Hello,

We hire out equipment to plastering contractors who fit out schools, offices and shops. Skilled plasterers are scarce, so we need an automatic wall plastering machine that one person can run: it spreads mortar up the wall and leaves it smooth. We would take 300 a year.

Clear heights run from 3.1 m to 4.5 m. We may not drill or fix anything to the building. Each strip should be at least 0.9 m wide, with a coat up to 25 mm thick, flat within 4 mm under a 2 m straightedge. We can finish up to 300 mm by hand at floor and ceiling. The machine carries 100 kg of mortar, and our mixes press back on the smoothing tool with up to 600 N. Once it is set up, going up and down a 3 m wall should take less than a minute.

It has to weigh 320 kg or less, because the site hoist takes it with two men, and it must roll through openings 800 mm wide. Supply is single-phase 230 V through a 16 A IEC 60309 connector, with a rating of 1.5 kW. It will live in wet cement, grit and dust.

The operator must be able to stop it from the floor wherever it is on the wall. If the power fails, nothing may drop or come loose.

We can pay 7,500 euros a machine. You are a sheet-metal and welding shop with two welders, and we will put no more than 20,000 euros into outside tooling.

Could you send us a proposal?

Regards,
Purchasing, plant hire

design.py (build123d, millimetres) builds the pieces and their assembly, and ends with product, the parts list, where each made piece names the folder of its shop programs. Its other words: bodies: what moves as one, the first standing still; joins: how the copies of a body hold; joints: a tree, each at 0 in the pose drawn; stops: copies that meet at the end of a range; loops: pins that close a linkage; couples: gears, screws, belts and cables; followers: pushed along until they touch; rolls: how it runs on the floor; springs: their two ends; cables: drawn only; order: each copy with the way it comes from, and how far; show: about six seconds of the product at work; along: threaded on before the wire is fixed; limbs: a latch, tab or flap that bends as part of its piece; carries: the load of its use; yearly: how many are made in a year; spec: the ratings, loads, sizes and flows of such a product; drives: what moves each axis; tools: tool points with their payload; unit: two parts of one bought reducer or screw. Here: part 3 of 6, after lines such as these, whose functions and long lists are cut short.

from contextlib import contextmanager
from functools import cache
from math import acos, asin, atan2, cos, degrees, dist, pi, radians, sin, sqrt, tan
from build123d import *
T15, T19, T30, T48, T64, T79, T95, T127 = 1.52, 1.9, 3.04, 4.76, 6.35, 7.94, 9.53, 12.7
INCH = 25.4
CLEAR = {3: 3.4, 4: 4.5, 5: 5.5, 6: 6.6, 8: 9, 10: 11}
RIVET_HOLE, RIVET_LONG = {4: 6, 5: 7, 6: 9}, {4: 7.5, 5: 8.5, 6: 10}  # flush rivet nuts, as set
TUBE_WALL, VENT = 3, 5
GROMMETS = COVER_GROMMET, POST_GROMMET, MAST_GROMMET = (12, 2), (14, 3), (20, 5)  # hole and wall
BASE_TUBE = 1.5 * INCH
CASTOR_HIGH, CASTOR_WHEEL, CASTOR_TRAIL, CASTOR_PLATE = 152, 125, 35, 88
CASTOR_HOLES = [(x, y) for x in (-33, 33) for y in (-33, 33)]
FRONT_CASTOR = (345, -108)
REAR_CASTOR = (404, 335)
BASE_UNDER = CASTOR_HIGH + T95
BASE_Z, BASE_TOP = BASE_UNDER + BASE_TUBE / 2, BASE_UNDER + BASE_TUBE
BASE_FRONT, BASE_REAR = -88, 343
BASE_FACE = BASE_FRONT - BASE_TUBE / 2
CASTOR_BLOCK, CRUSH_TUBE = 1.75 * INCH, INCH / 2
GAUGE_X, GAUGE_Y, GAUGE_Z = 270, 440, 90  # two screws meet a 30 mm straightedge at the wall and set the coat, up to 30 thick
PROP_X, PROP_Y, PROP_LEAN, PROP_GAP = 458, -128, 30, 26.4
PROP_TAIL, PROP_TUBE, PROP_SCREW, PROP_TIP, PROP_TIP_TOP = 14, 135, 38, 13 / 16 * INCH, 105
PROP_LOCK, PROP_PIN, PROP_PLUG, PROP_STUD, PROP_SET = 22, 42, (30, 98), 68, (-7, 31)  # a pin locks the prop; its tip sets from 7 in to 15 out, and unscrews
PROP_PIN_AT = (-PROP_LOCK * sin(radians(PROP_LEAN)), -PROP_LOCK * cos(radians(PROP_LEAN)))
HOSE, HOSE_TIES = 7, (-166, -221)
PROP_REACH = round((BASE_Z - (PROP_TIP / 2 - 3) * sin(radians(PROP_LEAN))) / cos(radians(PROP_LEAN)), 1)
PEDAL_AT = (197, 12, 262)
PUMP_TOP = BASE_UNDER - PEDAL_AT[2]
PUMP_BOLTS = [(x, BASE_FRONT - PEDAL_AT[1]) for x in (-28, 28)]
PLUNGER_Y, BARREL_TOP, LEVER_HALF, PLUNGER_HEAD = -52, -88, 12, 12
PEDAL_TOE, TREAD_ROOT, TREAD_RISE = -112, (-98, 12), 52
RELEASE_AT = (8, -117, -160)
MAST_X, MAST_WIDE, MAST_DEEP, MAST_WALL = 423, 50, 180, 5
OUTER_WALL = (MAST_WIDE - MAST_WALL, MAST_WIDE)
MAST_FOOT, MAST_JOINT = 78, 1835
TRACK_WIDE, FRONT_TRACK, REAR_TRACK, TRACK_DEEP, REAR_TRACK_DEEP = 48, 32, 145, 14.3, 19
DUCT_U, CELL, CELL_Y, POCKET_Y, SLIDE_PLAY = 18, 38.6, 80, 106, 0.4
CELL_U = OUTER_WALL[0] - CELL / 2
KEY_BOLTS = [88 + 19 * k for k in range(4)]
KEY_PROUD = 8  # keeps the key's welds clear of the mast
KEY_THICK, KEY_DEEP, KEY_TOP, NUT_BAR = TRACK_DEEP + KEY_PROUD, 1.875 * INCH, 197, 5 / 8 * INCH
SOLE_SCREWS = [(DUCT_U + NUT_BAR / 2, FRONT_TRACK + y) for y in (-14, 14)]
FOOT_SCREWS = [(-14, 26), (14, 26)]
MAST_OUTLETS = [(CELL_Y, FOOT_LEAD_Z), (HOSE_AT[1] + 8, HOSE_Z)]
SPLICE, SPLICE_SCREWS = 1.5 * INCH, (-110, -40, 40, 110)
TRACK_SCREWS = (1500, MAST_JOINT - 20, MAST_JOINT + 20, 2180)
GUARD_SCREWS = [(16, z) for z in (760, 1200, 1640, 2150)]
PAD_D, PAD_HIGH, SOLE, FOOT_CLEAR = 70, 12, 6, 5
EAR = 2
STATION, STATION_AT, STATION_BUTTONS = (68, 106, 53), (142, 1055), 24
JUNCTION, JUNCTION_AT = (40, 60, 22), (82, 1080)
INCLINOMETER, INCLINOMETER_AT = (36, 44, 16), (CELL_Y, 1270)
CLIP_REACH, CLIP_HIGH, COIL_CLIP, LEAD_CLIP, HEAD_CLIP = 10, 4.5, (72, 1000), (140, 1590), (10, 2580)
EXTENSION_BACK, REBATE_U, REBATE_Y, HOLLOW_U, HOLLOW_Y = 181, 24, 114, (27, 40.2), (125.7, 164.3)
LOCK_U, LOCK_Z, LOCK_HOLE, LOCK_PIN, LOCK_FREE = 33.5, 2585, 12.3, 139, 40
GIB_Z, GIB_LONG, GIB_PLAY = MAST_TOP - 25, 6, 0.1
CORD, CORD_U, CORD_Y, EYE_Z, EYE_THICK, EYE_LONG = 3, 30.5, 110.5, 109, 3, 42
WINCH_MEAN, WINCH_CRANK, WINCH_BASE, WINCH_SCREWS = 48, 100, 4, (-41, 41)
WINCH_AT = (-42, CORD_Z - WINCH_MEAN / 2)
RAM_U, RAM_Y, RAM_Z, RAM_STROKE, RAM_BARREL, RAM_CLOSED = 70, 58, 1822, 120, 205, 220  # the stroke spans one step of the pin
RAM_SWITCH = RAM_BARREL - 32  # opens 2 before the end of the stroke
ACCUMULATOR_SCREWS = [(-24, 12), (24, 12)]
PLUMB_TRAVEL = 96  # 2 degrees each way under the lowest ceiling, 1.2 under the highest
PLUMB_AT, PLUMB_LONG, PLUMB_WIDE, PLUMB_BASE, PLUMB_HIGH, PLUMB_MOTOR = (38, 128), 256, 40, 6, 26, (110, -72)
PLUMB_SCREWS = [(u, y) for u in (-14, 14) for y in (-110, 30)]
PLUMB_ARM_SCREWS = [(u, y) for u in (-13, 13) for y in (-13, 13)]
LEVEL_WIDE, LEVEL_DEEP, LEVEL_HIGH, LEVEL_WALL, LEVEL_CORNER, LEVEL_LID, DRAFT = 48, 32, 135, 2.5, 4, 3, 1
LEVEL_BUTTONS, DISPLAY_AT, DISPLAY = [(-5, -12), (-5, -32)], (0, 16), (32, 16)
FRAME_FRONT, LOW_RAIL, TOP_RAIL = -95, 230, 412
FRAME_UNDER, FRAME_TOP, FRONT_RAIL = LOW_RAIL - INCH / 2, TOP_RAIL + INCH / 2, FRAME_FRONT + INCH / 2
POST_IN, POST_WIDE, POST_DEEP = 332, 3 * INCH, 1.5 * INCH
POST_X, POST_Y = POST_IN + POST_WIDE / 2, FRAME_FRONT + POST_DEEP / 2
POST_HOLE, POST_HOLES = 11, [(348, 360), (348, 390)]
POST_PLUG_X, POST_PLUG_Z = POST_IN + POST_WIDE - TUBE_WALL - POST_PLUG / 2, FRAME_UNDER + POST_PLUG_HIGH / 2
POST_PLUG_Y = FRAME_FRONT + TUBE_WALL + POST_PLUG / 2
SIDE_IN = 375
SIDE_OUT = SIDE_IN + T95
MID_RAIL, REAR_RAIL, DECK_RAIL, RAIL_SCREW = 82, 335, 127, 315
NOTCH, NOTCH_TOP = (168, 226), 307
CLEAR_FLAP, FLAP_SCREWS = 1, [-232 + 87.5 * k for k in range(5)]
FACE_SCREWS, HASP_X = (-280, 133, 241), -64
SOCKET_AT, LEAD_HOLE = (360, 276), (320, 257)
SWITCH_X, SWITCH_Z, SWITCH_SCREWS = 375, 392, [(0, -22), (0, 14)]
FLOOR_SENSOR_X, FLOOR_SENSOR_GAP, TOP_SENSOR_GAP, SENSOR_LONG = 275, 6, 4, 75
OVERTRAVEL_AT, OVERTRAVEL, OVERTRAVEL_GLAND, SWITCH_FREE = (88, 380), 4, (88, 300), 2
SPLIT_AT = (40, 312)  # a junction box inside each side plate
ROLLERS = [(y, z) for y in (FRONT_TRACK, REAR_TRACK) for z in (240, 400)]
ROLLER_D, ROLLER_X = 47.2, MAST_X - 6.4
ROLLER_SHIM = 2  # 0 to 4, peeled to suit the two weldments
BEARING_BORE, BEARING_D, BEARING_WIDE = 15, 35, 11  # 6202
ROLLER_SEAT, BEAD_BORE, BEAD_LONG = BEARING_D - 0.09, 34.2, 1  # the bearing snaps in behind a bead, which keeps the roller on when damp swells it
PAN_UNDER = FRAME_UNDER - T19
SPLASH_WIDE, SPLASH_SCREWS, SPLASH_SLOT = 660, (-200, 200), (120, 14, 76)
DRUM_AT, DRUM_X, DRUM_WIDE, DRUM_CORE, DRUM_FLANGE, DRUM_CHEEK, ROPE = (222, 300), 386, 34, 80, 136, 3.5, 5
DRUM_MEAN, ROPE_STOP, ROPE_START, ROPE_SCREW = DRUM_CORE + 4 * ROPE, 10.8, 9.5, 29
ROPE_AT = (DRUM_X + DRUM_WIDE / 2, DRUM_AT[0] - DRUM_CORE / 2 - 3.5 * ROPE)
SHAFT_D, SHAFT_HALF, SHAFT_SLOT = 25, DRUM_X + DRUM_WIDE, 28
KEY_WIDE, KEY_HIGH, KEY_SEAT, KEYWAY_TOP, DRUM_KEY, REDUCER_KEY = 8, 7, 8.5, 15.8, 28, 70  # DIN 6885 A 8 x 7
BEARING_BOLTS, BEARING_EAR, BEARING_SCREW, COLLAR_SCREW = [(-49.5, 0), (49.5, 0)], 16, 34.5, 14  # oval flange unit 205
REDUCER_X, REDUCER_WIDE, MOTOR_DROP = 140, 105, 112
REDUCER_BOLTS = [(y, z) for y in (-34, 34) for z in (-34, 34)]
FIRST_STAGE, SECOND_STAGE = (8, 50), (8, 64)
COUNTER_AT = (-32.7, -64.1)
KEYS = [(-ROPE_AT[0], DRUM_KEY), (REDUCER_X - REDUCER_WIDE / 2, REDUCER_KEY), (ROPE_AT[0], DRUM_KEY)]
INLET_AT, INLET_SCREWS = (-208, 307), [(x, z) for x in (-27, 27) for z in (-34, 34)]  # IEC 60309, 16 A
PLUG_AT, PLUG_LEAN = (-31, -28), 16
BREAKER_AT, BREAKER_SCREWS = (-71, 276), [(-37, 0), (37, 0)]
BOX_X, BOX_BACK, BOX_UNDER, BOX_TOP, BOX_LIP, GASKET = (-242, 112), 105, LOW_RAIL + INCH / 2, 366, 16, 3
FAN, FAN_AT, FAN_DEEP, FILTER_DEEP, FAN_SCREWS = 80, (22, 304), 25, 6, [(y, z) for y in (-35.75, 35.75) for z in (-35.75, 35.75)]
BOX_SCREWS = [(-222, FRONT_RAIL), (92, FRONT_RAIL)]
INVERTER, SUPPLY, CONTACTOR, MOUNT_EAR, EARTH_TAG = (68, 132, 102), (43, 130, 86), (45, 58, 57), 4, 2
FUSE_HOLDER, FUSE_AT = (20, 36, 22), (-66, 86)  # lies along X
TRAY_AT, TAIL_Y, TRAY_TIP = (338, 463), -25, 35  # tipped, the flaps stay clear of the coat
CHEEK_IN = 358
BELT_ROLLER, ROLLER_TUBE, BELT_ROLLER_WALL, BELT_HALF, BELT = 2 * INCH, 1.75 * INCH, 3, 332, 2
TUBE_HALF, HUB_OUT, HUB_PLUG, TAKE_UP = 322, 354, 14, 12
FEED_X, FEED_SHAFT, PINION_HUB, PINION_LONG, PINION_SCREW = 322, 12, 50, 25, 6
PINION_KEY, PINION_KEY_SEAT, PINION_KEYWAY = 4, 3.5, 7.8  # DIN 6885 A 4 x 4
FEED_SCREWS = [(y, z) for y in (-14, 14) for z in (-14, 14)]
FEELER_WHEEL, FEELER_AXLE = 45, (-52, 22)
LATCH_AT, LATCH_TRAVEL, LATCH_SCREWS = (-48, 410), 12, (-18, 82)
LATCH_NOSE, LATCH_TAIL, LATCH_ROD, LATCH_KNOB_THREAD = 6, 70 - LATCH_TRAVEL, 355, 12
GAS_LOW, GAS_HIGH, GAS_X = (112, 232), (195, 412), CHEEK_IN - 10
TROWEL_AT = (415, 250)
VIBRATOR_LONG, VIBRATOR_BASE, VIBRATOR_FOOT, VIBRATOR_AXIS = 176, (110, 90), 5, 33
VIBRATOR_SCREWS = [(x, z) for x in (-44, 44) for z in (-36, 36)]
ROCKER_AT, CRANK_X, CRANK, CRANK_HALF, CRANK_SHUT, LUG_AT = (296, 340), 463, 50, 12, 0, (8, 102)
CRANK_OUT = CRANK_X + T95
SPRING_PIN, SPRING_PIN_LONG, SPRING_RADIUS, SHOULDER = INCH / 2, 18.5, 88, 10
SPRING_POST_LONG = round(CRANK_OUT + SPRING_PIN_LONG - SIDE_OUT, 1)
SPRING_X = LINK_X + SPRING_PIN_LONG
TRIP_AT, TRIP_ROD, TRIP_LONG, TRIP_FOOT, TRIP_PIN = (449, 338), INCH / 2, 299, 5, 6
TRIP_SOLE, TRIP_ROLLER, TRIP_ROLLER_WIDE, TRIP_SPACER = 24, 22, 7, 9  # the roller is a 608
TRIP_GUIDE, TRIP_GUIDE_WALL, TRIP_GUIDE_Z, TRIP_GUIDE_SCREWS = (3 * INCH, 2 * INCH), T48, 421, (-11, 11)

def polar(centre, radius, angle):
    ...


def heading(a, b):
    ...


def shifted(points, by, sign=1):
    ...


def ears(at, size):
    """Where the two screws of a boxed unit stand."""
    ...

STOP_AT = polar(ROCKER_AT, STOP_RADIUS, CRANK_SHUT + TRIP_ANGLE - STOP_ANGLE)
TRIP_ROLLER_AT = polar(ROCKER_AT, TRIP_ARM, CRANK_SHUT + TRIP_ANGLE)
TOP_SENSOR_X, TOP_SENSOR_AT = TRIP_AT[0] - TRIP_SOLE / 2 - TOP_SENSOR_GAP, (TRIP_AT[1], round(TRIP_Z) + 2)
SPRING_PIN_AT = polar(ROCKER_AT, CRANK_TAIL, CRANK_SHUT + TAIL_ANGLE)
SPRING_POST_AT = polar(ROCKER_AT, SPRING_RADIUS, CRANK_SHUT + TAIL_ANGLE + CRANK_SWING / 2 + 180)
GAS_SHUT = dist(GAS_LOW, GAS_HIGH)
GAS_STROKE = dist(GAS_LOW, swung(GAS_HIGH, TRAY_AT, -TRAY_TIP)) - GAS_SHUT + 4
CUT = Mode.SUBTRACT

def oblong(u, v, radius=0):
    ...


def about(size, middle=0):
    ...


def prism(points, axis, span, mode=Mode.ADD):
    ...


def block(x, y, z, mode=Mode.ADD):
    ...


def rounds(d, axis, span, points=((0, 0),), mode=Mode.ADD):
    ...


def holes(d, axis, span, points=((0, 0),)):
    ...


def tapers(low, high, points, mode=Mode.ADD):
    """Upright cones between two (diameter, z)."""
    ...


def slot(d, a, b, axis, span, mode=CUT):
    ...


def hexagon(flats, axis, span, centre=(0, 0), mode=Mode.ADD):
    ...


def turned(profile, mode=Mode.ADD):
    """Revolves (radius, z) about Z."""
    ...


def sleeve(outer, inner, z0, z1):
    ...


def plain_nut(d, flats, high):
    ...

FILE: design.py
# ---------------------------------------------------------------- Bought units

@cache
def make_castor_plate():
    with BuildPart() as part:
        prism(oblong(about(CASTOR_PLATE), about(CASTOR_PLATE), 8), "z", (CASTOR_HIGH - 4, CASTOR_HIGH))
        turned([(0, 131), (12, 131), (12, 133.95), (8, 133.95), (8, 145), (30, 145), (30, CASTOR_HIGH - 4), (0, CASTOR_HIGH - 4)])
        holes(CLEAR[8], "z", (145, CASTOR_HIGH), CASTOR_HOLES)
    return part.part


@cache
def make_castor_fork():
    with BuildPart() as part:
        axle = (-CASTOR_TRAIL, CASTOR_WHEEL / 2)
        turned([(8.05, 134), (32, 134), (32, 144.95, 4), (8.05, 144.95)])
        for side in (1, -1):
            prism([(22, 136), (-22, 136), (axle[0] - 14, 112, 20), (axle[0] - 14, axle[1] - 13, 12), (axle[0] + 10, axle[1] - 13, 12), (22, 116, 20)], "x", (side * 17.5, side * 20.5))
            hexagon(15, "x", (side * 20.5, side * 25), axle)
        rounds(12, "x", about(40), [axle])
    return part.part


@cache
def make_castor_wheel():
    with BuildPart() as part:
        half = [(6.04, 17.3), (13, 17.3), (15, 11), (42, 11), (45, 15), (50, 15), (50, 5), (54, 5)]
        turned([*half, *[(r, -z) for r, z in reversed(half)]])
    return part.part


@cache
def make_castor_tyre():
    with BuildPart() as part:
        turned([(50, -16), (CASTOR_WHEEL / 2, -16, 8), (CASTOR_WHEEL / 2, 16, 8), (50, 16), (50, 5), (54, 5), (54, -5), (50, -5)])
    return part.part


@cache
def make_pump_body():
    with BuildPart() as part:
        prism(oblong(about(86), (RELEASE_AT[1], 26), 6), "z", (-178, PUMP_TOP))
        rounds(34, "z", (PUMP_TOP, BARREL_TOP), [(0, PLUNGER_Y)])
        prism([(-14, PUMP_TOP), (26, PUMP_TOP), (26, -LEVER_HALF), (12, 13, 8), (-14, 13, 10)], "x", about(32))
        prism([(-14, -40), (16, -40), (16, -LEVER_HALF), (26, -LEVER_HALF), (26, 14), (-14, 14)], "x", about(13.4), CUT)
        holes(9.98, "x", about(32))
        holes(16, "z", (-160, BARREL_TOP), [(0, PLUNGER_Y)])
        holes(8, "z", (PUMP_TOP - 18, PUMP_TOP), PUMP_BOLTS)
        holes(10, "y", (RELEASE_AT[1], RELEASE_AT[1] + 20), [RELEASE_AT[::2]])
        hexagon(17, "x", (-68, -43), (-95, -150))
        hexagon(17, "x", (43, 68), (-10, -150))
    return part.part


@cache
def make_pump_plunger():
    with BuildPart() as part:
        turned([(0, -100), (7.97, -100), (7.97, -PLUNGER_HEAD), (14, -PLUNGER_HEAD), (14, 3 - PLUNGER_HEAD), (2, 0), (0, 0)])
    return part.part


@cache
def make_release_lever():
    with BuildPart() as part:
        rounds(9.94, "y", (-4, 20))
        rounds(20, "y", (-16, -0.1))
        prism([(0, -5), (0, 5), (-52, 2, 1), (-52, -3, 1)], "y", (-16, -6))
    return part.part


@cache
def make_foot_actuator():
    with BuildPart() as part:
        prism(oblong(about(46), (-24, 35), 8), "z", (-5, 0))
        holes(CLEAR[6], "z", (-5, 0), FOOT_SCREWS)
        rounds(38, "z", (0, 290))
        holes(28, "z", (-5, 110))
    return part.part


@cache
def make_foot_ram():
    with BuildPart() as part:
        turned([(0, -11), (5, -11), (5, 0), (13.96, 0), (13.96, 142), (0, 142)])
    return part.part


@cache
def make_lock_pin():
    with BuildPart() as part:
        turned([(0, -LOCK_PIN), (5, -LOCK_PIN), (6, 1 - LOCK_PIN), (6, 0), (10, 0), (10, 4), (7, 8), (7, 16), (15, 20), (15, 28), (4, 28), (4, 32), (0, 32)])
    return part.part


@cache
def make_prop_pin():
    with BuildPart() as part:
        turned([(0, -PROP_PIN), (3, -PROP_PIN), (4, 1 - PROP_PIN), (4, 0), (6, 0), (6, 2), (4, 4), (7, 8), (7, 10), (0, 10)])
    return part.part


@cache
def make_hand_winch():  # origin on the drum's axis, in the rope's plane
    with BuildPart() as part:
        base = (-WINCH_AT[0] - WINCH_BASE, -WINCH_AT[0])
        prism(oblong(about(100), about(33), 4), "x", base)
        for side in (1, -1):
            prism([(base[1], -30), (base[1], 30), (-20, 18, 16), (-20, -18, 16)], "z", (side * 13.5, side * 16.5))
        turned([(0, 16.5), (28, 16.5), (28, 50, 4), (13, 50), (13, 68.8), (0, 68.8)])
        holes(14.06, "z", (-17, 70))
        prism(oblong(about(60), about(24), 3), "x", base, CUT)
        holes(CLEAR[6], "x", base, [(at, 0) for at in WINCH_SCREWS])
    return part.part


@cache
def make_hand_winch_crank():  # with the drum, without its rope
    with BuildPart() as part:
        core = (WINCH_MEAN - CORD) / 2
        turned([(0, -16.5), (7, -16.5), (7, -13.3), (33, -13.3), (33, -11), (core, -11), (core, 11), (33, 11), (33, 13.3), (7, 13.3), (7, 75), (0, 75)])
        slot(22, (0, 0), (-WINCH_CRANK, 0), "z", (69, 75), Mode.ADD)
        tapers((18, 75), (28, 111), [(-WINCH_CRANK, 0)])
    return part.part


@cache
def make_rope_eye():  # origin in its eye, on the rebate's floor
    with BuildPart() as part:
        slot(12, (0, 0), (0, 10), "y", (-EYE_THICK, 0), Mode.ADD)
        rounds(6, "z", (10, EYE_LONG), [(0, CORD_Y - REBATE_Y)])
        holes(6.4, "y", (-EYE_THICK, 0))
    return part.part


@cache
def make_gib_screw():
    with BuildPart() as part:
        turned([(0, 0), (2.5, 0), (2.5, 0.3), (4, 0.3), (4, GIB_LONG), (0, GIB_LONG)])
        hexagon(4, "z", (GIB_LONG - 3, GIB_LONG), mode=CUT)
    return part.part


def eared_case(size):
    """A sealed case with an ear above and below; origin in its back."""
    prism(oblong(about(size[0]), about(size[1]), 5), "z", (0, size[2]))
    slot(12, *ears((0, 0), size), "z", (0, EAR), Mode.ADD)
    holes(CLEAR[4], "z", (0, EAR), ears((0, 0), size))


@cache
def make_stop_station():
    with BuildPart() as part:
        eared_case(STATION)
    return part.part


@cache
def make_mushroom_button():
    with BuildPart() as part:
        turned([(0, 0), (14.5, 0), (14.5, 10), (10, 12), (10, 20), (20, 22), (20, 34, 8), (0, 34)])
    return part.part


@cache
def make_station_button():
    with BuildPart() as part:
        turned([(0, 0), (14.5, 0), (14.5, 8), (10, 8), (10, 10, 1.5), (0, 10)])
    return part.part


@cache
def make_junction_box():
    with BuildPart() as part:
        eared_case(JUNCTION)
    return part.part


@cache
def make_inclinometer():
    with BuildPart() as part:
        eared_case(INCLINOMETER)
    return part.part


@cache
def make_cable_clip():  # origin in its screw hole
    with BuildPart() as part:
        block((-5, CLIP_REACH), about(10), (0, EAR))
        rounds(2 * CLIP_HIGH - 0.2, "y", about(10), [(CLIP_REACH, CLIP_HIGH)])
        holes(6, "y", about(10), [(CLIP_REACH, CLIP_HIGH)])
        holes(CLEAR[4], "z", (0, EAR))
    return part.part


@cache
def make_cable_tie():  # round the front tube and the hose under it
    with BuildPart() as part:
        for grown, mode in ((1, Mode.ADD), (0, CUT)):
            half, corner, low = BASE_TUBE / 2 + grown, TUBE_WALL + grown, -BASE_TUBE / 2 - HOSE - 1 - grown
            prism([(-half, half, corner), (-half, -half, corner), (0, low, corner), (half, -half, corner), (half, half, corner)], "x", about(4.8), mode)
        block(about(7), about(6), (low - 5.5, low - 0.3))
    return part.part


@cache
def make_hole_plug():
    with BuildPart() as part:
        turned([(0, -TUBE_WALL - 2), (POST_HOLE / 2 - 1, -TUBE_WALL - 2), (POST_HOLE / 2 + 0.1, -TUBE_WALL), (POST_HOLE / 2 + 0.1, 0), (6.5, 0), (6, 1), (0, 1)])
    return part.part


@cache
def make_ram_barrel():
    with BuildPart() as part:
        turned([(0, -10), (14, -10), (14, RAM_BARREL), (8, RAM_BARREL), (8, RAM_BARREL - 25), (10, RAM_BARREL - 25), (10, RAM_BARREL - 40 - RAM_STROKE), (0, RAM_BARREL - 40 - RAM_STROKE)])
        block(about(16.3), about(30), (-10, 22), CUT)
        holes(8.06, "x", about(30))
        rounds(12, "y", (12, 26), [(0, 48)])
        block(about(8), (12, 20), about(24, RAM_SWITCH))
    return part.part


@cache
def make_ram_rod():
    with BuildPart() as part:
        foot = RAM_BARREL - 40 - RAM_STROKE
        turned([(0, foot), (9.97, foot), (9.97, foot + 15), (7.97, foot + 15), (7.97, RAM_CLOSED), (5, RAM_CLOSED), (5, RAM_CLOSED + 16), (0, RAM_CLOSED + 16)])
    return part.part


@cache
def make_accumulator():
    with BuildPart() as part:
        rounds(34, "y", (-64, 0))
        prism([(-31, 20, 5), (-31, 2, 5), (-14, -21, 8), (14, -21, 8), (31, 2, 5), (31, 20, 5)], "y", (0, 4))
        rounds(36, "y", (4, 66))
        holes(CLEAR[5], "y", (0, 4), ACCUMULATOR_SCREWS)
    return part.part


@cache
def make_plumb_slide():
    with BuildPart() as part:
        block(about(PLUMB_WIDE), about(PLUMB_LONG), (0, PLUMB_HIGH - 1))
        block(about(PLUMB_WIDE), about(PLUMB_LONG - 20), (PLUMB_BASE, PLUMB_HIGH), CUT)
        block(about(15), about(PLUMB_LONG), (0, 13))
        rounds(10, "y", about(PLUMB_LONG), [(0, 19)])
        rounds(34, "z", (PLUMB_MOTOR[1], 0), [(0, PLUMB_MOTOR[0])])
        holes(CLEAR[5], "z", (0, PLUMB_BASE), PLUMB_SCREWS)
    return part.part


@cache
def make_plumb_saddle():
    with BuildPart() as part:
        block(about(PLUMB_WIDE), about(PLUMB_LONG - 20 - 2 * PLUMB_TRAVEL), (9.5, PLUMB_HIGH))
        block(about(15.1), about(PLUMB_LONG), (0, 13.05), CUT)
        holes(10.1, "y", about(PLUMB_LONG), [(0, 19)])
        holes(5, "z", (PLUMB_HIGH - 10, PLUMB_HIGH), PLUMB_ARM_SCREWS)
    return part.part


@cache
def make_gauge_screw():
    with BuildPart() as part:
        turned([(0, -92), (5, -92), (5, -12), (9, -12), (15, -6), (15, 0), (0, 0)])
        hexagon(14, "z", (-18, -12))
    return part.part


@cache
def make_level_display():
    with BuildPart() as part:
        block(about(DISPLAY[0]), about(DISPLAY[1]), (0, LEVEL_LID))
        block(about(DISPLAY[0] + 8), about(DISPLAY[1] + 10), (-6, 0))
    return part.part


@cache
def make_level_button():
    with BuildPart() as part:
        turned([(0, -12), (6, -12), (6, 0), (7.5, 0), (7.5, 2), (5, 4), (0, 4)])
    return part.part


@cache
def make_level_button_nut():
    with BuildPart() as part:
        plain_nut(12, 14, 2.5)
    return part.part


@cache
def make_rope_terminal():
    with BuildPart() as part:
        turned([(0, -62), (4.5, -62), (4.5, -28), (4, -26), (4, 24), (0, 24)])
    return part.part


@cache
def make_rope_coil():
    with BuildPart() as part:
        sleeve(DRUM_CORE + 4 * ROPE, DRUM_CORE, DRUM_CHEEK + 0.2, DRUM_WIDE - DRUM_CHEEK - 0.2)
        rounds(ROPE_STOP, "y", (DRUM_CORE / 2 - 16, DRUM_CORE / 2 + 1), [(0, ROPE_START)])
    return part.part


@cache
def make_flange_bearing():
    with BuildPart() as part:
        prism([(-62, -10, 8), (0, -38, 30), (62, -10, 8), (62, 10, 8), (0, 38, 30), (-62, 10, 8)], "z", (0, BEARING_EAR))
        rounds(64, "z", (0, 30))
        holes(34, "z", (0, 30))
        holes(11.5, "z", (0, BEARING_EAR), BEARING_BOLTS)
    return part.part


@cache
def make_flange_bearing_insert():
    with BuildPart() as part:
        sleeve(33.94, SHAFT_D, 4.7, 38.8)
        holes(6, "x", (0, 20), [(0, BEARING_SCREW)])
    return part.part


@cache
def make_reducer_case():  # origin on the output's axis, in the mounting face
    with BuildPart() as part:
        near, far = 0, -REDUCER_WIDE
        prism([(-68, 70, 60), (-98, -62, 100), (-72, -186, 60), (70, -186, 60), (70, 70, 60)], "x", (far, near))
        for d, at in ((131, (0, 0)), (106, COUNTER_AT), (40, (0, -MOTOR_DROP))):
            holes(d, "x", (far + 20, near - 22), [at])
        holes(40, "x", (far, near))
        holes(12, "x", (far + 8, near - 10), [COUNTER_AT])
        holes(24, "x", (far, far + 20), [(0, -MOTOR_DROP)])
        holes(8, "x", (near - 18, near), REDUCER_BOLTS)
    return part.part


@cache
def make_reducer_output():
    with BuildPart() as part:
        span = (-REDUCER_WIDE, COLLAR_SCREW + 8)
        rounds(39.94, "x", span)
        rounds(2 * SECOND_STAGE[1] - 0.4, "x", (-54, -22.1))
        holes(SHAFT_D, "x", span)
        block(span, about(KEY_WIDE), (0, KEYWAY_TOP), CUT)
        holes(6, "y", (0, 20), [(COLLAR_SCREW, 0)])
    return part.part


@cache
def make_reducer_countershaft():
    with BuildPart() as part:
        rounds(11.94, "x", (8.1 - REDUCER_WIDE, -10.1))
        rounds(2 * SECOND_STAGE[0], "x", (-60, -22.1))
        rounds(2 * FIRST_STAGE[1] - 0.4, "x", (-82, -60))
    return part.part


@cache
def make_lift_motor():  # IEC 90 B14; origin in the flange's face, the shaft along +Z
    with BuildPart() as part:
        turned([(12, 0), (70, 0), (70, -14), (76, -24), (76, -200), (60, -214), (12, -214), (12, -196), (42, -196), (42, -22), (12, -22)])
        with Locations((0, 0, -112)), PolarLocations(80, 24):
            Box(14, 3, 170)
        prism(oblong(about(54), (-130, -40), 6), "x", (72, 128))
    return part.part

@cache
def make_lift_rotor():
    with BuildPart() as part:
        turned([(0, 45), (FIRST_STAGE[0], 45), (FIRST_STAGE[0], 21), (11.97, 21), (11.97, -22.1), (16, -22.1), (16, -45), (41.6, -45), (41.6, -172), (16, -172), (16, -195.9), (11.97, -195.9),
                (11.97, -216), (48, -216), (48, -223), (11.97, -223), (11.97, -268), (70, -268), (70, -286), (5, -286), (5, -312), (0, -312)])
    return part.part


@cache
def make_lift_brake():
    with BuildPart() as part:
        turned([(50, -214), (63, -214), (63, -262), (14, -262), (14, -223.3), (50, -223.3)])
    return part.part


@cache
def make_motor_cowl():
    with BuildPart() as part:
        turned([(87, -180), (88.5, -180), (88.5, -322, 14), (0, -322), (0, -320.5), (87, -320.5, 12.5)])
        holes(10, "z", (-322, -320), [polar((0, 0), r, 30 * k) for r in (42, 60) for k in range(12)])
    return part.part


@cache
def make_lift_encoder():
    with BuildPart() as part:
        turned([(5.05, -292), (24, -292), (24, -320.5), (0, -320.5), (0, -314), (5.05, -314)])
    return part.part


@cache
def make_feed_motor():
    with BuildPart() as part:
        turned([(0, -175), (22, -175), (26, -170), (26, -82), (25, -82), (25, -78), (26, -78), (26, 0), (13, 0), (13, 2.5), (6, 2.5), (6, -25), (0, -25)])
        holes(5, "z", (-12, 0), FEED_SCREWS)
    return part.part


@cache
def make_feed_motor_shaft():
    with BuildPart() as part:
        rounds(FEED_SHAFT - 0.04, "z", (-24.9, 30))
        slot(PINION_KEY, (0, 10), (0, 26), "x", (PINION_KEY_SEAT, FEED_SHAFT))
    return part.part


@cache
def make_roller_lagging():  # a strip wound edge to edge
    with BuildPart() as part:
        sleeve(BELT_ROLLER, ROLLER_TUBE, *about(2 * TUBE_HALF))
    return part.part


@cache
def make_feed_belt():
    with BuildPart() as part:
        slot(BELT_ROLLER + 2 * BELT, (0, 0), (TAIL_Y - TRAY_AT[0], 0), "x", about(2 * BELT_HALF), Mode.ADD)
        slot(BELT_ROLLER, (0, 0), (TAIL_Y - TRAY_AT[0], 0), "x", about(2 * BELT_HALF))
    return part.part


@cache
def make_gas_spring_tube():  # origin in the lower eye
    with BuildPart() as part:
        mouth = GAS_SHUT - 180
        turned([(4, mouth), (9, mouth), (9, GAS_SHUT - 14), (5, GAS_SHUT - 12), (5, GAS_SHUT - 5), (0, GAS_SHUT - 5), (0, GAS_SHUT - 17), (7.5, GAS_SHUT - 17), (7.5, mouth + 14), (4, mouth + 14)])
        rounds(16, "x", about(19.4), [(0, GAS_SHUT)])
        holes(8.05, "x", about(20), [(0, GAS_SHUT)])
    return part.part


@cache
def make_gas_spring_rod():
    with BuildPart() as part:
        piston = GAS_SHUT - 166 + GAS_STROKE
        turned([(0, 5), (3.97, 5), (3.97, piston), (7.47, piston), (7.47, piston + 8), (0, piston + 8)])
        rounds(16, "x", about(19.4))
        holes(8.05, "x", about(20))
    return part.part


@cache
def make_latch():  # origin on the bolt's axis, in the striker
    with BuildPart() as part:
        rail = FRONT_RAIL + INCH / 2 - LATCH_AT[0]
        block((-26, 90), (rail, rail + 3), (-10, 13))
        block((LATCH_NOSE, 74), (rail, 13), (-13, 13))
        holes(10, "x", (LATCH_NOSE, 70))
        holes(CLEAR[5], "x", (70, 74))
        holes(CLEAR[5], "y", (rail, rail + 3), [(x, TOP_RAIL - LATCH_AT[1]) for x in LATCH_SCREWS])
    return part.part


@cache
def make_latch_bolt():  # the closing tray's striker pushes it back by its bevel
    with BuildPart() as part:
        rounds(9.94, "x", (-4.5, LATCH_TAIL))
        prism([(-4.5, -3.5), (3.5, 5), (-4.5, 5)], "y", about(10), CUT)
        holes(5, "x", (LATCH_TAIL - 13, LATCH_TAIL))
    return part.part


@cache
def make_latch_knob():
    with BuildPart() as part:
        turned([(2.5, 0), (4.5, 0), (4.5, 6), (7, 12), (7, 20, 3), (0, 20), (0, LATCH_KNOB_THREAD), (2.5, LATCH_KNOB_THREAD)])
    return part.part


@cache
def make_feeler_fork():
    with BuildPart() as part:
        y, z = FEELER_AXLE
        block(about(27), (-3, 0), (-22, 20))
        for side in (1, -1):
            prism([(0, -16), (0, 20), (y - 8, z + 12, 7), (y - 8, z - 6, 7)], "x", (side * 11, side * 13.5))
        rounds(6, "x", about(30), [FEELER_AXLE])
        rounds(8, "y", (0, 7))
    return part.part


@cache
def make_feeler_wheel():
    with BuildPart() as part:
        turned([(3.05, -10.8), (8, -10.8), (9, -9), (FEELER_WHEEL / 2, -9, 4), (FEELER_WHEEL / 2, 9, 4), (9, 9), (8, 10.8), (3.05, 10.8)])
    return part.part


@cache
def make_vibrator():  # origin in its foot
    with BuildPart() as part:
        prism(oblong(about(VIBRATOR_BASE[0]), about(VIBRATOR_BASE[1]), 6), "y", (-VIBRATOR_FOOT, 0))
        block(about(70), (-20, 0), about(40))
        rounds(54, "x", about(VIBRATOR_LONG), [(-VIBRATOR_AXIS, 0)])
        for x in (-62, -24, -12, 0, 12, 24, 62):
            rounds(60, "x", about(44 if abs(x) > 30 else 5, x), [(-VIBRATOR_AXIS, 0)])
        holes(CLEAR[6], "y", (-VIBRATOR_FOOT, 0), VIBRATOR_SCREWS)
    return part.part


@cache
def make_toggle_spring():  # origin in the lower eye
    with BuildPart() as part:
        long = dist(SPRING_PIN_AT, SPRING_POST_AT)
        sleeve(13, 10, 12, long - 12)
        for z, way in ((0, 1), (long, -1)):
            rounds(11.2, "x", about(1.5), [(0, z)])
            block(about(1.5), (4.1, 6.2), (z, z + 14 * way))
            holes(8.1, "x", about(1.5), [(0, z)])
    return part.part


@cache
def make_buffer():
    with BuildPart() as part:
        turned([(0, -18), (3, -18), (3, 0), (10, 0), (10, PAN_UNDER - BASE_TOP, 2), (0, PAN_UNDER - BASE_TOP)])
    return part.part


@cache
def make_limit_switch():  # origin in its back
    with BuildPart() as part:
        prism(oblong(about(28), about(62), 3), "y", (-24, 0))
        block(about(20), (-22, -2), (31, 40))
        holes(8, "z", (26, 40), [(0, -12)])
        rounds(12, "z", (-41, -31), [(0, -12)])
        holes(CLEAR[4], "y", (-24, 0), SWITCH_SCREWS)
    return part.part


@cache
def make_limit_switch_plunger():  # pressed in by the closed tray
    with BuildPart() as part:
        rounds(7.94, "z", (29, 50), [(0, -12)])
    return part.part


@cache
def make_proximity_switch():
    with BuildPart() as part:
        rounds(12, "z", (-SENSOR_LONG, 0))
    return part.part


@cache
def make_cable_connector():
    with BuildPart() as part:
        turned([(4, -9), (8, -9), (8, 0), (11, 0), (11, 3), (9.5, 3), (9.5, 16), (8, 16), (6, 32), (4, 32)])
    return part.part


@cache
def make_inlet():  # origin in its flange
    with BuildPart() as part:
        mouth = [polar(PLUG_AT, r, -PLUG_LEAN) for r in (27, -27)]
        prism(oblong(about(66), about(80), 5), "y", (-4, 0))
        prism([(-4, 38), (-4, mouth[0][1]), *mouth, (-24, 38, 8)], "x", about(45))
        rounds(34, "y", (0, 18))
        holes(CLEAR[4], "y", (-4, 0), INLET_SCREWS)
    return part.part


@cache
def make_plug_collar():  # origin in the inlet's mouth, +Z into it
    with BuildPart() as part:
        turned([(0, 0), (22, 0), (22, -14), (20, -16), (20, -44), (0, -44)])
        rounds(52, "y", (-27, -21), [(0, -50)])
        block(about(18), (-25, -15), (-30, -12))
    return part.part


@cache
def make_plug_grip():
    with BuildPart() as part:
        turned([(0, -44), (20, -44), (18, -96), (19, -96), (19, -104), (9, -120), (0, -120)])
    return part.part


@cache
def make_breaker():  # origin in its flange
    with BuildPart() as part:
        prism(oblong(about(86), about(58), 3), "y", (-4, 0))
        prism([(-4, 26), (-16, 22, 2), (-16, -22, 2), (-4, -26)], "x", about(62))
        block(about(54), (0, 54), about(44))
        holes(CLEAR[4], "y", (-4, 0), BREAKER_SCREWS)
    return part.part


def panel_device(proud, dome):
    """A 22 mm button or lamp; origin in the panel's face."""
    turned([(0, -44), (14, -44), (14, -T19), (11, -T19), (11, 6), (10, 6), (10, proud, dome), (0, proud)])


@cache
def make_red_lamp():
    with BuildPart() as part:
        panel_device(14, 6)
    return part.part


@cache
def make_green_button():
    with BuildPart() as part:
        panel_device(10, 2)
    return part.part


@cache
def make_yellow_button():
    with BuildPart() as part:
        panel_device(10, 2)
    return part.part


@cache
def make_stop_button():
    with BuildPart() as part:
        panel_device(16, 3)
    return part.part


@cache
def make_bezel():
    with BuildPart() as part:
        turned([(11, 0), (14.5, 0), (14.5, 6), (13, 8), (11, 8)])
    return part.part


def box_unit(size):
    block(about(size[0]), about(size[1]), (0, size[2]))
    block(about(size[0] - 10), about(size[1] + 22), (0, MOUNT_EAR))
    holes(CLEAR[4], "z", (0, MOUNT_EAR), ears((0, 0), size))


@cache
def make_inverter():
    with BuildPart() as part:
        box_unit(INVERTER)
        for k in range(-3, 4):
            block(about(5, 9 * k), about(INVERTER[1]), (6, 34), CUT)
    return part.part


@cache
def make_power_supply():
    with BuildPart() as part:
        box_unit(SUPPLY)
    return part.part


@cache
def make_contactor():
    with BuildPart() as part:
        box_unit(CONTACTOR)
    return part.part


@cache
def make_fuse_holder():
    with BuildPart() as part:
        box_unit(FUSE_HOLDER)
    return part.part


def air_frame(deep):
    prism(oblong(about(FAN), about(FAN), 4), "z", (0, deep))
    holes(9, "z", (0, deep), [polar((0, 0), r, angle) for r, step in ((11, 60), (22, 30), (33, 20)) for angle in range(0, 360, step)])
    holes(CLEAR[4], "z", (0, deep), FAN_SCREWS)


@cache
def make_fan():
    with BuildPart() as part:
        air_frame(FAN_DEEP)
    return part.part


@cache
def make_outlet_filter():
    with BuildPart() as part:
        air_frame(FILTER_DEEP)
    return part.part


@cache
def make_earth_tag():
    with BuildPart() as part:
        slot(9, (0, 0), (0, 12), "z", (0, EARTH_TAG), Mode.ADD)
        holes(CLEAR[4], "z", (0, EARTH_TAG))
    return part.part


# ---------------------------------------------------------------- Where each copy sits, in the order of assembly

# Screws in metal go in with medium threadlocker, unless they have a lock nut.
AT, BODIES, JOINS, STEPS, CATCHES = {}, {"base": []}, [], [[]], []
UP, DOWN, OUT, IN, BACK, FORE = (0, 0, 1), (0, 0, -1), (1, 0, 0), (-1, 0, 0), (0, 1, 0), (0, -1, 0)
HANDS = {"right": 1, "left": -1}
FLIP = Rot(0, 180, 0)
PROP_WAY = (0, *polar((0, 0), 1, -90 - PROP_LEAN))


def aim(point, way, across=None):
    """The place at a point with its Z along way."""
    return Plane(point, across or (BACK if way[0] else OUT), way).location


def pair(x, y, z, turn=Location(), left=Location()):
    return [Pos(x, y, z) * turn, Pos(-x, y, z) * turn * left]


def both(x, points, way=OUT, across=None):
    """Mirrored places at x, for each (y, z): right, left, right, left ..."""
    return [aim((side * x, y, z), (side * way[0], *way[1:]), across) for y, z in points for side in (1, -1)]


def coming(way, travel):
    """A straight way in; travel may instead list the moves from the place outward, or say how the piece is formed in place."""
    if isinstance(travel, str):
        return {"in_place": travel}
    return {"path": travel} if isinstance(travel, list) else {"from": way, "travel": travel}


def fit(pieces, body, places, way=None, travel=80, join=None, to=()):
    """Puts copies in their places and bodies, and adds the step that brings them: from way (mirrored on the left), or along their own Z.
    pieces: a name, or the parts of one bought unit as (name, body[, place in the unit]). In a body's name, {hand} is the copy's side and {n} its number."""
    parts, steps, first = [(pieces, body)] if isinstance(pieces, str) else pieces, {}, []
    for k, place in enumerate(places):
        side = -1 if place.position.X < -1 else 1
        comes = (side * way[0], *way[1:]) if way else tuple(round(v, 4) for v in Plane(place).z_dir)
        for piece, owner, *inside in parts:
            AT.setdefault(piece, []).append(place * inside[0] if inside else place)
            name = f"{piece}-{len(AT[piece])}"
            BODIES.setdefault(owner.format(hand="right" if side > 0 else "left", n=k + 1), []).append(name)
            steps.setdefault((comes, k if len(parts) > 1 else 0), []).append(name)
            if piece == parts[0][0]:
                first.append(name)
    STEPS[-1] += [{"put": names, **coming(comes, travel)} for (comes, _), names in steps.items()]
    if join:
        joined(first, to, join)
    return first


def joined(these, those, how):
    JOINS.extend([these[k % len(these)], those[k % len(those)], how] for k in range(max(len(these), len(those))))


@contextmanager
def group(name, way, travel=80, **more):
    """What is fitted inside is built on the bench, and then comes in as one."""
    STEPS.append([])
    yield
    steps = STEPS.pop()
    STEPS[-1] += [{"group": name, "steps": steps}, {"put": ["@" + name], **coming(way, travel), **more}]


def fit_rivet_nuts(d, body, places, into):
    fit(f"Rivet nut M{d}x{RIVET_LONG[d]}", body, places, travel=12, join="crimp", to=into)


def fit_grommets(size, body, places):
    fit("Grommet {}x{}".format(*size), body, places, travel=12)


def fit_eared(pieces, body, places, size):
    fit(pieces, body, places, travel=40)
    fit("Button screw M4x6", body, [at * Pos(x, y, EAR) for at in places for x, y in ears((0, 0), size)], travel=40)


def fit_clips(body, places):
    fit("Cable clip", body, places, travel=20)
    fit("Button screw M4x6", body, [at * Pos(0, 0, EAR) for at in places], travel=20)


def fit_base():
    front = fit("Front tube", "base", [Pos(0, BASE_FRONT, BASE_Z)], UP)
    sides = fit("Side tube", "base", pair(MAST_X - KEY_PROUD - BASE_TUBE / 2, (BASE_FRONT + BASE_REAR) / 2, BASE_Z), UP, join="weld", to=front)
    rear = fit("Rear tube", "base", [Pos(0, BASE_REAR, BASE_Z)], BACK, join="weld", to=sides)
    blocks = fit("Castor block", "base", pair(FRONT_CASTOR[0], BASE_FACE - CASTOR_BLOCK / 2, BASE_Z), FORE, join="weld", to=front)
    castors = pair(*FRONT_CASTOR, 0) + pair(*REAR_CASTOR, 0)
    fit("Castor seat", "base", [at * Pos(0, 0, CASTOR_HIGH) for at in castors], DOWN, join="weld", to=blocks + 2 * rear)
    fit("Mast key", "base", pair(MAST_X - KEY_PROUD + KEY_THICK / 2, FRONT_TRACK, MAST_FOOT), OUT, join="weld", to=sides)
    fit("Prop lug", "base", [at for x in about(PROP_GAP + T48, PROP_X) for at in pair(x, PROP_Y, BASE_Z)], FORE, join="weld", to=front)
    fit("Crush tube", "base", [Pos(PEDAL_AT[0] + x, BASE_FRONT, BASE_UNDER) for x, _ in PUMP_BOLTS], join="weld", to=front)
    fit("Gauge hanger", "base", pair(GAUGE_X, BASE_REAR + BASE_TUBE / 2, GAUGE_Z), BACK, join="weld", to=rear)
    fit("Large nut", "base", both(GAUGE_X, [(BASE_REAR + BASE_TUBE / 2 + T95, GAUGE_Z)], BACK))
    fit("Gauge screw", "base", both(GAUGE_X, [(GAUGE_Y, GAUGE_Z)], BACK), travel=140)
    wheel = aim((0, -CASTOR_TRAIL, CASTOR_WHEEL / 2), OUT)
    fit([("Castor plate", "base"), ("Castor fork", "fork {n}"), ("Castor wheel", "wheel {n}", wheel), ("Castor tyre", "wheel {n}", wheel)], None, castors, DOWN)
    fit("Hex bolt M8x12", "base", [at * aim((x, y, CASTOR_HIGH - 4), DOWN) for at in castors for x, y in CASTOR_HOLES], travel=13)
    for hand, at in zip(HANDS, pair(PROP_X, PROP_Y, BASE_Z, Rot(-PROP_LEAN, 0, 0))):
        with group(f"{hand} prop", FORE):
            fit("Prop", f"{hand} prop", [at], FORE)
            fit("Prop plug", f"{hand} prop", [at], travel=110)
            fit("Button screw M5x12", f"{hand} prop", [at * aim((0, way[1] * INCH / 2, -PROP_SCREW), way) for way in (FORE, BACK)])
            with group(f"{hand} prop tip", PROP_WAY, 90):
                tip = fit("Prop tip", f"{hand} prop tip", [at * Pos(0, 0, -PROP_REACH)])
                fit("Threaded rod M10x55", f"{hand} prop tip", [at * Pos(0, 0, -PROP_STUD)], join="glue", to=tip)  # set with stud lock
    fit("Hex bolt M8x45", "base", both(PROP_X + PROP_GAP / 2 + T48, [(PROP_Y, BASE_Z)]))
    fit("Lock nut", "base", both(PROP_X - PROP_GAP / 2 - T48, [(PROP_Y, BASE_Z)], IN), travel=15)
    fit("Prop pin", "{hand} prop pin", both(PROP_X + PROP_GAP / 2 + T48, shifted([PROP_PIN_AT], (PROP_Y, BASE_Z))))
    pump = Pos(*PEDAL_AT)
    fit([("Pump body", "base"), ("Release lever", "release", Pos(*RELEASE_AT))], None, [pump], DOWN, 150)
    fit("Cap screw M8x50", "base", [pump * Pos(x, y, PUMP_TOP + BASE_TUBE) for x, y in PUMP_BOLTS])
    fit("Pedal spring", "plunger", [pump * Pos(0, PLUNGER_Y, BARREL_TOP)])
    fit("Pump plunger", "plunger", [pump * Pos(0, PLUNGER_Y, -LEVER_HALF)], travel=130)
    with group("pedal", UP, 100):
        lever = fit("Pedal lever", "pedal", [pump], UP)
        fit("Pedal tread", "pedal", [pump * Pos(0, *TREAD_ROOT) * Rot(-TREAD_RISE, 0, 0)], join="weld", to=lever)
    fit("Dowel 10x32", "base", [pump * aim((-16, 0, 0), OUT)], join="press", to=["Pump body-1"])
    fit("Cable tie", "base", [Pos(x, BASE_FRONT, BASE_Z) for x in HOSE_TIES], travel="tied", join="tie", to=front)


def fit_mast(hand, side):
    name, out, inward = hand.capitalize(), (side, 0, 0), (-side, 0, 0)
    at = lambda u, y, z: (side * (MAST_X + u), y, z)
    turn, under = Location() if side > 0 else FLIP, MAST_FOOT - T79
    with group(f"{hand} mast", out, 100):
        fit(f"{name} lower mast", "base", [Pos(at(0, 0, 0))], UP)
        with group(f"{hand} mast foot", DOWN, 320):
            fit("Sole plate", "base", [Pos(at(0, 0, MAST_FOOT - T79 / 2)) * turn], UP)
            fit("Nut bar", "base", [Pos(at(DUCT_U + NUT_BAR / 2, FRONT_TRACK, MAST_FOOT))], UP)
            fit("Button screw M6x20", "base", [aim(at(u, y, under), DOWN) for u, y in SOLE_SCREWS])
            fit([("Foot actuator", "base"), ("Foot ram", f"{hand} foot", Pos(0, 0, FOOT_CLEAR + SOLE + PAD_HIGH - under))], None, [Pos(at(CELL_U, CELL_Y, under))], DOWN, 320)
            fit("Button screw M6x12", "base", [aim(at(CELL_U + u, CELL_Y + y, under - 5), DOWN) for u, y in FOOT_SCREWS])
            pad = fit("Pad", f"{hand} foot", [Pos(at(CELL_U, CELL_Y, FOOT_CLEAR + SOLE))], DOWN)
            fit("Pad sole", f"{hand} foot", [Pos(at(CELL_U, CELL_Y, FOOT_CLEAR))], DOWN, join="glue", to=pad)
        fit("Mast splice", "base", [Pos(at(OUTER_WALL[0] - SPLICE / 2, CELL_Y, MAST_JOINT))], UP, 170)
        fit("Button screw M8x20", "base", [aim(at(MAST_WIDE, CELL_Y, MAST_JOINT + z), out) for z in SPLICE_SCREWS[:2]])
        fit("Track splice", "base", [Pos(at(DUCT_U + T64 / 2, FRONT_TRACK, 0))], UP, 370)
        fit("Countersunk screw M5x12", "base", [aim(at(TRACK_DEEP, FRONT_TRACK, z), inward) for z in TRACK_SCREWS[:2]])
        fit(f"{name} upper mast", "base", [Pos(at(0, 0, 0))], UP, 380)
        fit("Countersunk screw M5x12", "base", [aim(at(TRACK_DEEP, FRONT_TRACK, z), inward) for z in TRACK_SCREWS[2:]])
        fit("Button screw M8x20", "base", [aim(at(MAST_WIDE, CELL_Y, MAST_JOINT + z), out) for z in SPLICE_SCREWS[2:]])
    fit("Cap screw M10x40", "base", [aim(at(-KEY_PROUD, FRONT_TRACK, z), inward) for z in KEY_BOLTS], travel=50)
    fit_grommets(MAST_GROMMET, "base", [aim(at(MAST_WIDE, y, z), out) for y, z in MAST_OUTLETS])
    fit(f"{name} cable guard", "base", [Pos(at(MAST_WIDE, 0, 0))], OUT)
    fit("Button screw M5x8", "base", [aim(at(MAST_WIDE + T19, y, z), out) for y, z in GUARD_SCREWS])
    outside = lambda points, proud=0: [aim(at(MAST_WIDE + proud, y, z), out) for y, z in points]
    fit_eared("Junction box", "base", outside([JUNCTION_AT]), JUNCTION)
    fit_eared("Inclinometer", "base", outside([INCLINOMETER_AT]), INCLINOMETER)
    if side < 0:
        buttons = [(piece, "base", Pos(0, way * STATION_BUTTONS, STATION[2])) for piece, way in (("Mushroom button", -1), ("Station button", 1))]
        fit_eared([("Stop station", "base"), *buttons], "base", outside([STATION_AT]), STATION)
    fit_clips("base", outside([COIL_CLIP, LEAD_CLIP]))


def fit_frame():
    posts = [fit(f"{hand.capitalize()} corner post", "carriage", [Pos(side * POST_X, POST_Y, FRAME_UNDER)], UP)[0] for hand, side in HANDS.items()]
    fit("Post cap", "carriage", pair(POST_X, POST_Y, FRAME_TOP), join="weld", to=posts)
    top = fit("Top rail", "carriage", [Pos(0, FRONT_RAIL, TOP_RAIL)], FORE, join="weld", to=posts)
    sills = fit("Long sill", "carriage", [Pos(0, FRONT_RAIL, LOW_RAIL)], FORE, join="weld", to=posts[1:])
    sills += fit("Short sill", "carriage", [Pos(FLOOR_SENSOR_X, FRONT_RAIL, LOW_RAIL)], FORE, join="weld", to=posts[:1])
    plates = fit("Side plate", "carriage", pair(SIDE_IN + T95 / 2, *DRUM_AT), BACK, join="weld", to=posts)
    rails = fit("Cross rail", "carriage", [Pos(0, y, LOW_RAIL) for y in (MID_RAIL, REAR_RAIL)], DOWN)
    upper = fit("Cross rail", "carriage", [Pos(0, DECK_RAIL, TOP_RAIL) * FLIP], UP)
    for rail in rails + upper:
        joined([rail], plates, "weld")
    walls = fit("Well wall", "carriage", [Pos(x, 0, LOW_RAIL) for x in (NOTCH[0] - 6, NOTCH[1] + 6)], UP, join="weld", to=sills)
    joined(walls, rails[:1], "weld")
    middle = fit("Reducer plate", "carriage", [Pos(REDUCER_X, *DRUM_AT)], DOWN, 160, join="weld", to=rails)
    fit("Gas spring lug", "carriage", pair(CHEEK_IN + T95 / 2, *GAS_LOW), DOWN, join="weld", to=rails[:1])
    fit_rivet_nuts(4, "carriage", both(SWITCH_X, [(FRAME_FRONT, SWITCH_Z + z) for _, z in SWITCH_SCREWS], FORE), posts)
    fit_rivet_nuts(5, "carriage", [aim((x, FRAME_FRONT, TOP_RAIL), FORE) for x in FLAP_SCREWS] + [aim((x, FRAME_FRONT + INCH, TOP_RAIL), BACK) for x in LATCH_SCREWS], top)
    fit_rivet_nuts(5, "carriage", both(RAIL_SCREW, [(FRONT_RAIL, FRAME_TOP)], UP), top)
    fit_rivet_nuts(5, "carriage", [aim((x, FRAME_FRONT, LOW_RAIL), FORE) for x in (HASP_X, *FACE_SCREWS)], 3 * sills[:1] + sills[1:])
    fit_rivet_nuts(5, "carriage", [Pos(x, y, BOX_UNDER) for x, y in BOX_SCREWS], sills[:1])
    for y, z, way, tubes in ((FRONT_RAIL, FRAME_UNDER, DOWN, sills[::-1]), (MID_RAIL, FRAME_UNDER, DOWN, rails[:1]), (REAR_RAIL, FRAME_UNDER, DOWN, rails[1:]), (DECK_RAIL, FRAME_TOP, UP, upper)):
        fit_rivet_nuts(6, "carriage", both(RAIL_SCREW, [(y, z)], way), tubes)
    fit_rivet_nuts(5, "carriage", [Pos(x, REAR_RAIL, BOX_UNDER) for x in SPLASH_SCREWS], rails[1:])
    fit("Hole plug", "carriage", [at for x, z in POST_HOLES for at in both(x, [(FRAME_FRONT, z)], FORE)], travel=12, join="press", to=posts)
    fit("Post plug", "carriage", pair(POST_PLUG_X, POST_PLUG_Y, POST_PLUG_Z), DOWN)
    fit("Button screw M5x8", "carriage", both(POST_PLUG_X, [(FRAME_FRONT, POST_PLUG_Z)], FORE) + both(POST_IN + POST_WIDE, [(POST_PLUG_Y, POST_PLUG_Z)]))
    fit_eared("Junction box", "carriage", both(SIDE_IN, [SPLIT_AT], IN), JUNCTION)
    fit("Large gland", "carriage", [aim((SIDE_IN, *OVERTRAVEL_GLAND), IN)], travel=40)
    switch = Pos(SIDE_OUT, *OVERTRAVEL_AT) * Rot(0, 0, 90)
    fit([("Limit switch", "carriage"), ("Limit switch plunger", "overtravel plunger", Pos(0, 0, SWITCH_FREE))], None, [switch], OUT)
    fit("Button screw M4x35", "carriage", [switch * aim((x, -24, z), FORE) for x, z in SWITCH_SCREWS])
    fit_grommets(POST_GROMMET, "carriage", both(SOCKET_AT[0], [(FRAME_FRONT + POST_DEEP, SOCKET_AT[1])], BACK))
    fit("Bush", "carriage", both(SIDE_OUT, [TRAY_AT, ROCKER_AT, TROWEL_AT]), join="press", to=plates)
    fit("Middle bush", "carriage", [aim((REDUCER_X + T64, *ROCKER_AT), OUT)], join="press", to=middle)


def fit_winch():
    with group("winch", DOWN, 300):
        fit("Drum shaft", "drum", [Pos(0, *DRUM_AT)], UP)
        fit("Reducer key", "drum", [Pos(KEYS[1][0], DRUM_AT[0], DRUM_AT[1] + KEY_SEAT)], UP)
        motor = aim((-REDUCER_WIDE, 0, -MOTOR_DROP), OUT, FORE)
        fit([("Reducer case", "carriage"), ("Reducer output", "drum"), ("Reducer countershaft", "countershaft", Pos(0, *COUNTER_AT)), ("Lift motor", "carriage", motor), ("Lift rotor", "rotor", motor),
             ("Lift brake", "carriage", motor), ("Motor cowl", "carriage", motor), ("Lift encoder", "carriage", motor)], None, [Pos(REDUCER_X, *DRUM_AT)], OUT, 750)
        fit([("Flange bearing", "carriage"), ("Flange bearing insert", "drum")], None, both(SIDE_IN, [DRUM_AT], IN), OUT, 100)
        collars = (SIDE_IN - BEARING_SCREW, BEARING_SCREW - SIDE_IN, REDUCER_X + COLLAR_SCREW)
        fit("Set screw M6x6", "drum", [aim((x, DRUM_AT[0] + SHAFT_D / 2 + 6, DRUM_AT[1]), BACK) for x in collars])
    fit("Hex bolt M10x25", "carriage", both(SIDE_IN - BEARING_EAR, shifted(BEARING_BOLTS, DRUM_AT), IN), travel=30)
    fit("Hex bolt M8x20", "carriage", [aim((REDUCER_X + T64, y, z), OUT) for y, z in shifted(REDUCER_BOLTS, DRUM_AT)], travel=25)
    fit("Drum key", "drum", pair(ROPE_AT[0], DRUM_AT[0], DRUM_AT[1] + KEY_SEAT), UP)
    drums = fit("Drum", "drum", both(DRUM_X, [DRUM_AT], OUT, UP))
    fit("Set screw M8x20", "drum", pair(ROPE_AT[0], DRUM_AT[0], DRUM_AT[1] + KEY_SEAT + KEY_HIGH + 20))
    fit("Rope coil", "drum", both(DRUM_X, [DRUM_AT], OUT, UP), travel="wound", join="linked", to=drums)
    fit("Set screw M6x10", "drum", [at * Pos(0, ROPE_SCREW, ROPE_START + ROPE_STOP / 2 + 10) for at in AT["Drum"]])


def fit_guide_rollers():
    for n, at in enumerate(both(ROLLER_X, ROLLERS), 1):
        inward, bearing = (-1, 0, 0), at * Pos(0, 0, BEAD_LONG)
        fit("Roller shim", "carriage", [at * Pos(0, 0, SIDE_OUT - ROLLER_X)])
        with group(f"guide roller {n}", tuple(Plane(at).z_dir), 60):
            roller = fit("Guide roller", f"roller {n}", [at])
            fit([("Bearing outer ring", f"roller {n}"), ("Bearing inner ring", "carriage")], None, [bearing], inward, join="snap", to=roller)
            fit("Roller stud", "carriage", [at * Pos(0, 0, SIDE_OUT + ROLLER_SHIM - ROLLER_X)], inward)
        fit("Large washer", "carriage", [bearing * Pos(0, 0, BEARING_WIDE)])
        fit("Button screw M10x55", "carriage", [bearing * Pos(0, 0, BEARING_WIDE + 2)])


def fit_toggle():
    right = lambda x, points, way=OUT: both(x, points, way)[::2]
    fit("Proximity switch", "carriage", right(TOP_SENSOR_X, [TOP_SENSOR_AT]))
    fit("Sensor nut", "carriage", right(SIDE_IN, [TOP_SENSOR_AT], IN), travel=20)
    fit("Stop post", "carriage", right(SIDE_OUT, [STOP_AT]))
    fit("Button screw M10x25", "carriage", right(SIDE_IN, [STOP_AT], IN), travel=35)
    fit("Spring post", "carriage", right(SIDE_OUT, [SPRING_POST_AT]))
    fit("Button screw M6x16", "carriage", right(SIDE_IN, [SPRING_POST_AT], IN), travel=25)
    fit("Rocker shaft", "crank", [Pos(0, *ROCKER_AT) * Rot(CRANK_SHUT, 0, 0)], OUT, 920)
    fit("Rocker spacer", "crank", both(CRANK_X, [ROCKER_AT], IN), OUT)
    for (hand, side), piece, screw in zip(HANDS.items(), ("Spring pin", "Reset handle"), ("M6x16", "M6x20")):
        with group(f"{hand} crank", (side, 0, 0), 60):
            fit("Crank", "crank", [Pos(side * (CRANK_X + T95 / 2), *ROCKER_AT) * Rot(CRANK_SHUT, 0, 0)], OUT)
            fit(piece, "crank", [aim((side * CRANK_OUT, *SPRING_PIN_AT), (side, 0, 0))])
            fit(f"Button screw {screw}", "crank", [aim((side * CRANK_X, *SPRING_PIN_AT), (-side, 0, 0))])
            if side > 0:
                fit("Trip spacer", "crank", right(CRANK_X - TRIP_SPACER, [TRIP_ROLLER_AT]), IN)
                fit([("Trip roller inner ring", "crank"), ("Trip roller outer ring", "trip roller")], None, right(CRANK_X - TRIP_SPACER, [TRIP_ROLLER_AT], IN))
                fit("Button screw M8x25", "crank", right(CRANK_X - TRIP_SPACER - TRIP_ROLLER_WIDE, [TRIP_ROLLER_AT], IN))
    fit("Wide washer", "crank", both(CRANK_OUT, [ROCKER_AT]))
    fit("Button screw M6x12", "crank", both(CRANK_OUT + 1.6, [ROCKER_AT]))
    fit("Trip guide", "carriage", [Pos(SIDE_OUT + TRIP_GUIDE[0] / 2, TRIP_AT[1], TRIP_GUIDE_Z)], OUT)
    fit("Button screw M6x16", "carriage", right(SIDE_IN, [(TRIP_AT[1], TRIP_GUIDE_Z + z) for z in TRIP_GUIDE_SCREWS], IN), travel=25)
    fit("Toggle spring", "carriage", [Pos(SPRING_X, *SPRING_PIN_AT) * Rot(heading(SPRING_PIN_AT, SPRING_POST_AT) - 90, 0, 0)], OUT)
    fit("Shoulder screw 8x10", "carriage", right(SIDE_OUT + SPRING_POST_LONG, [SPRING_POST_AT]))
    fit("Shoulder screw 8x10", "crank", right(CRANK_OUT + SPRING_PIN_LONG, [SPRING_PIN_AT]))
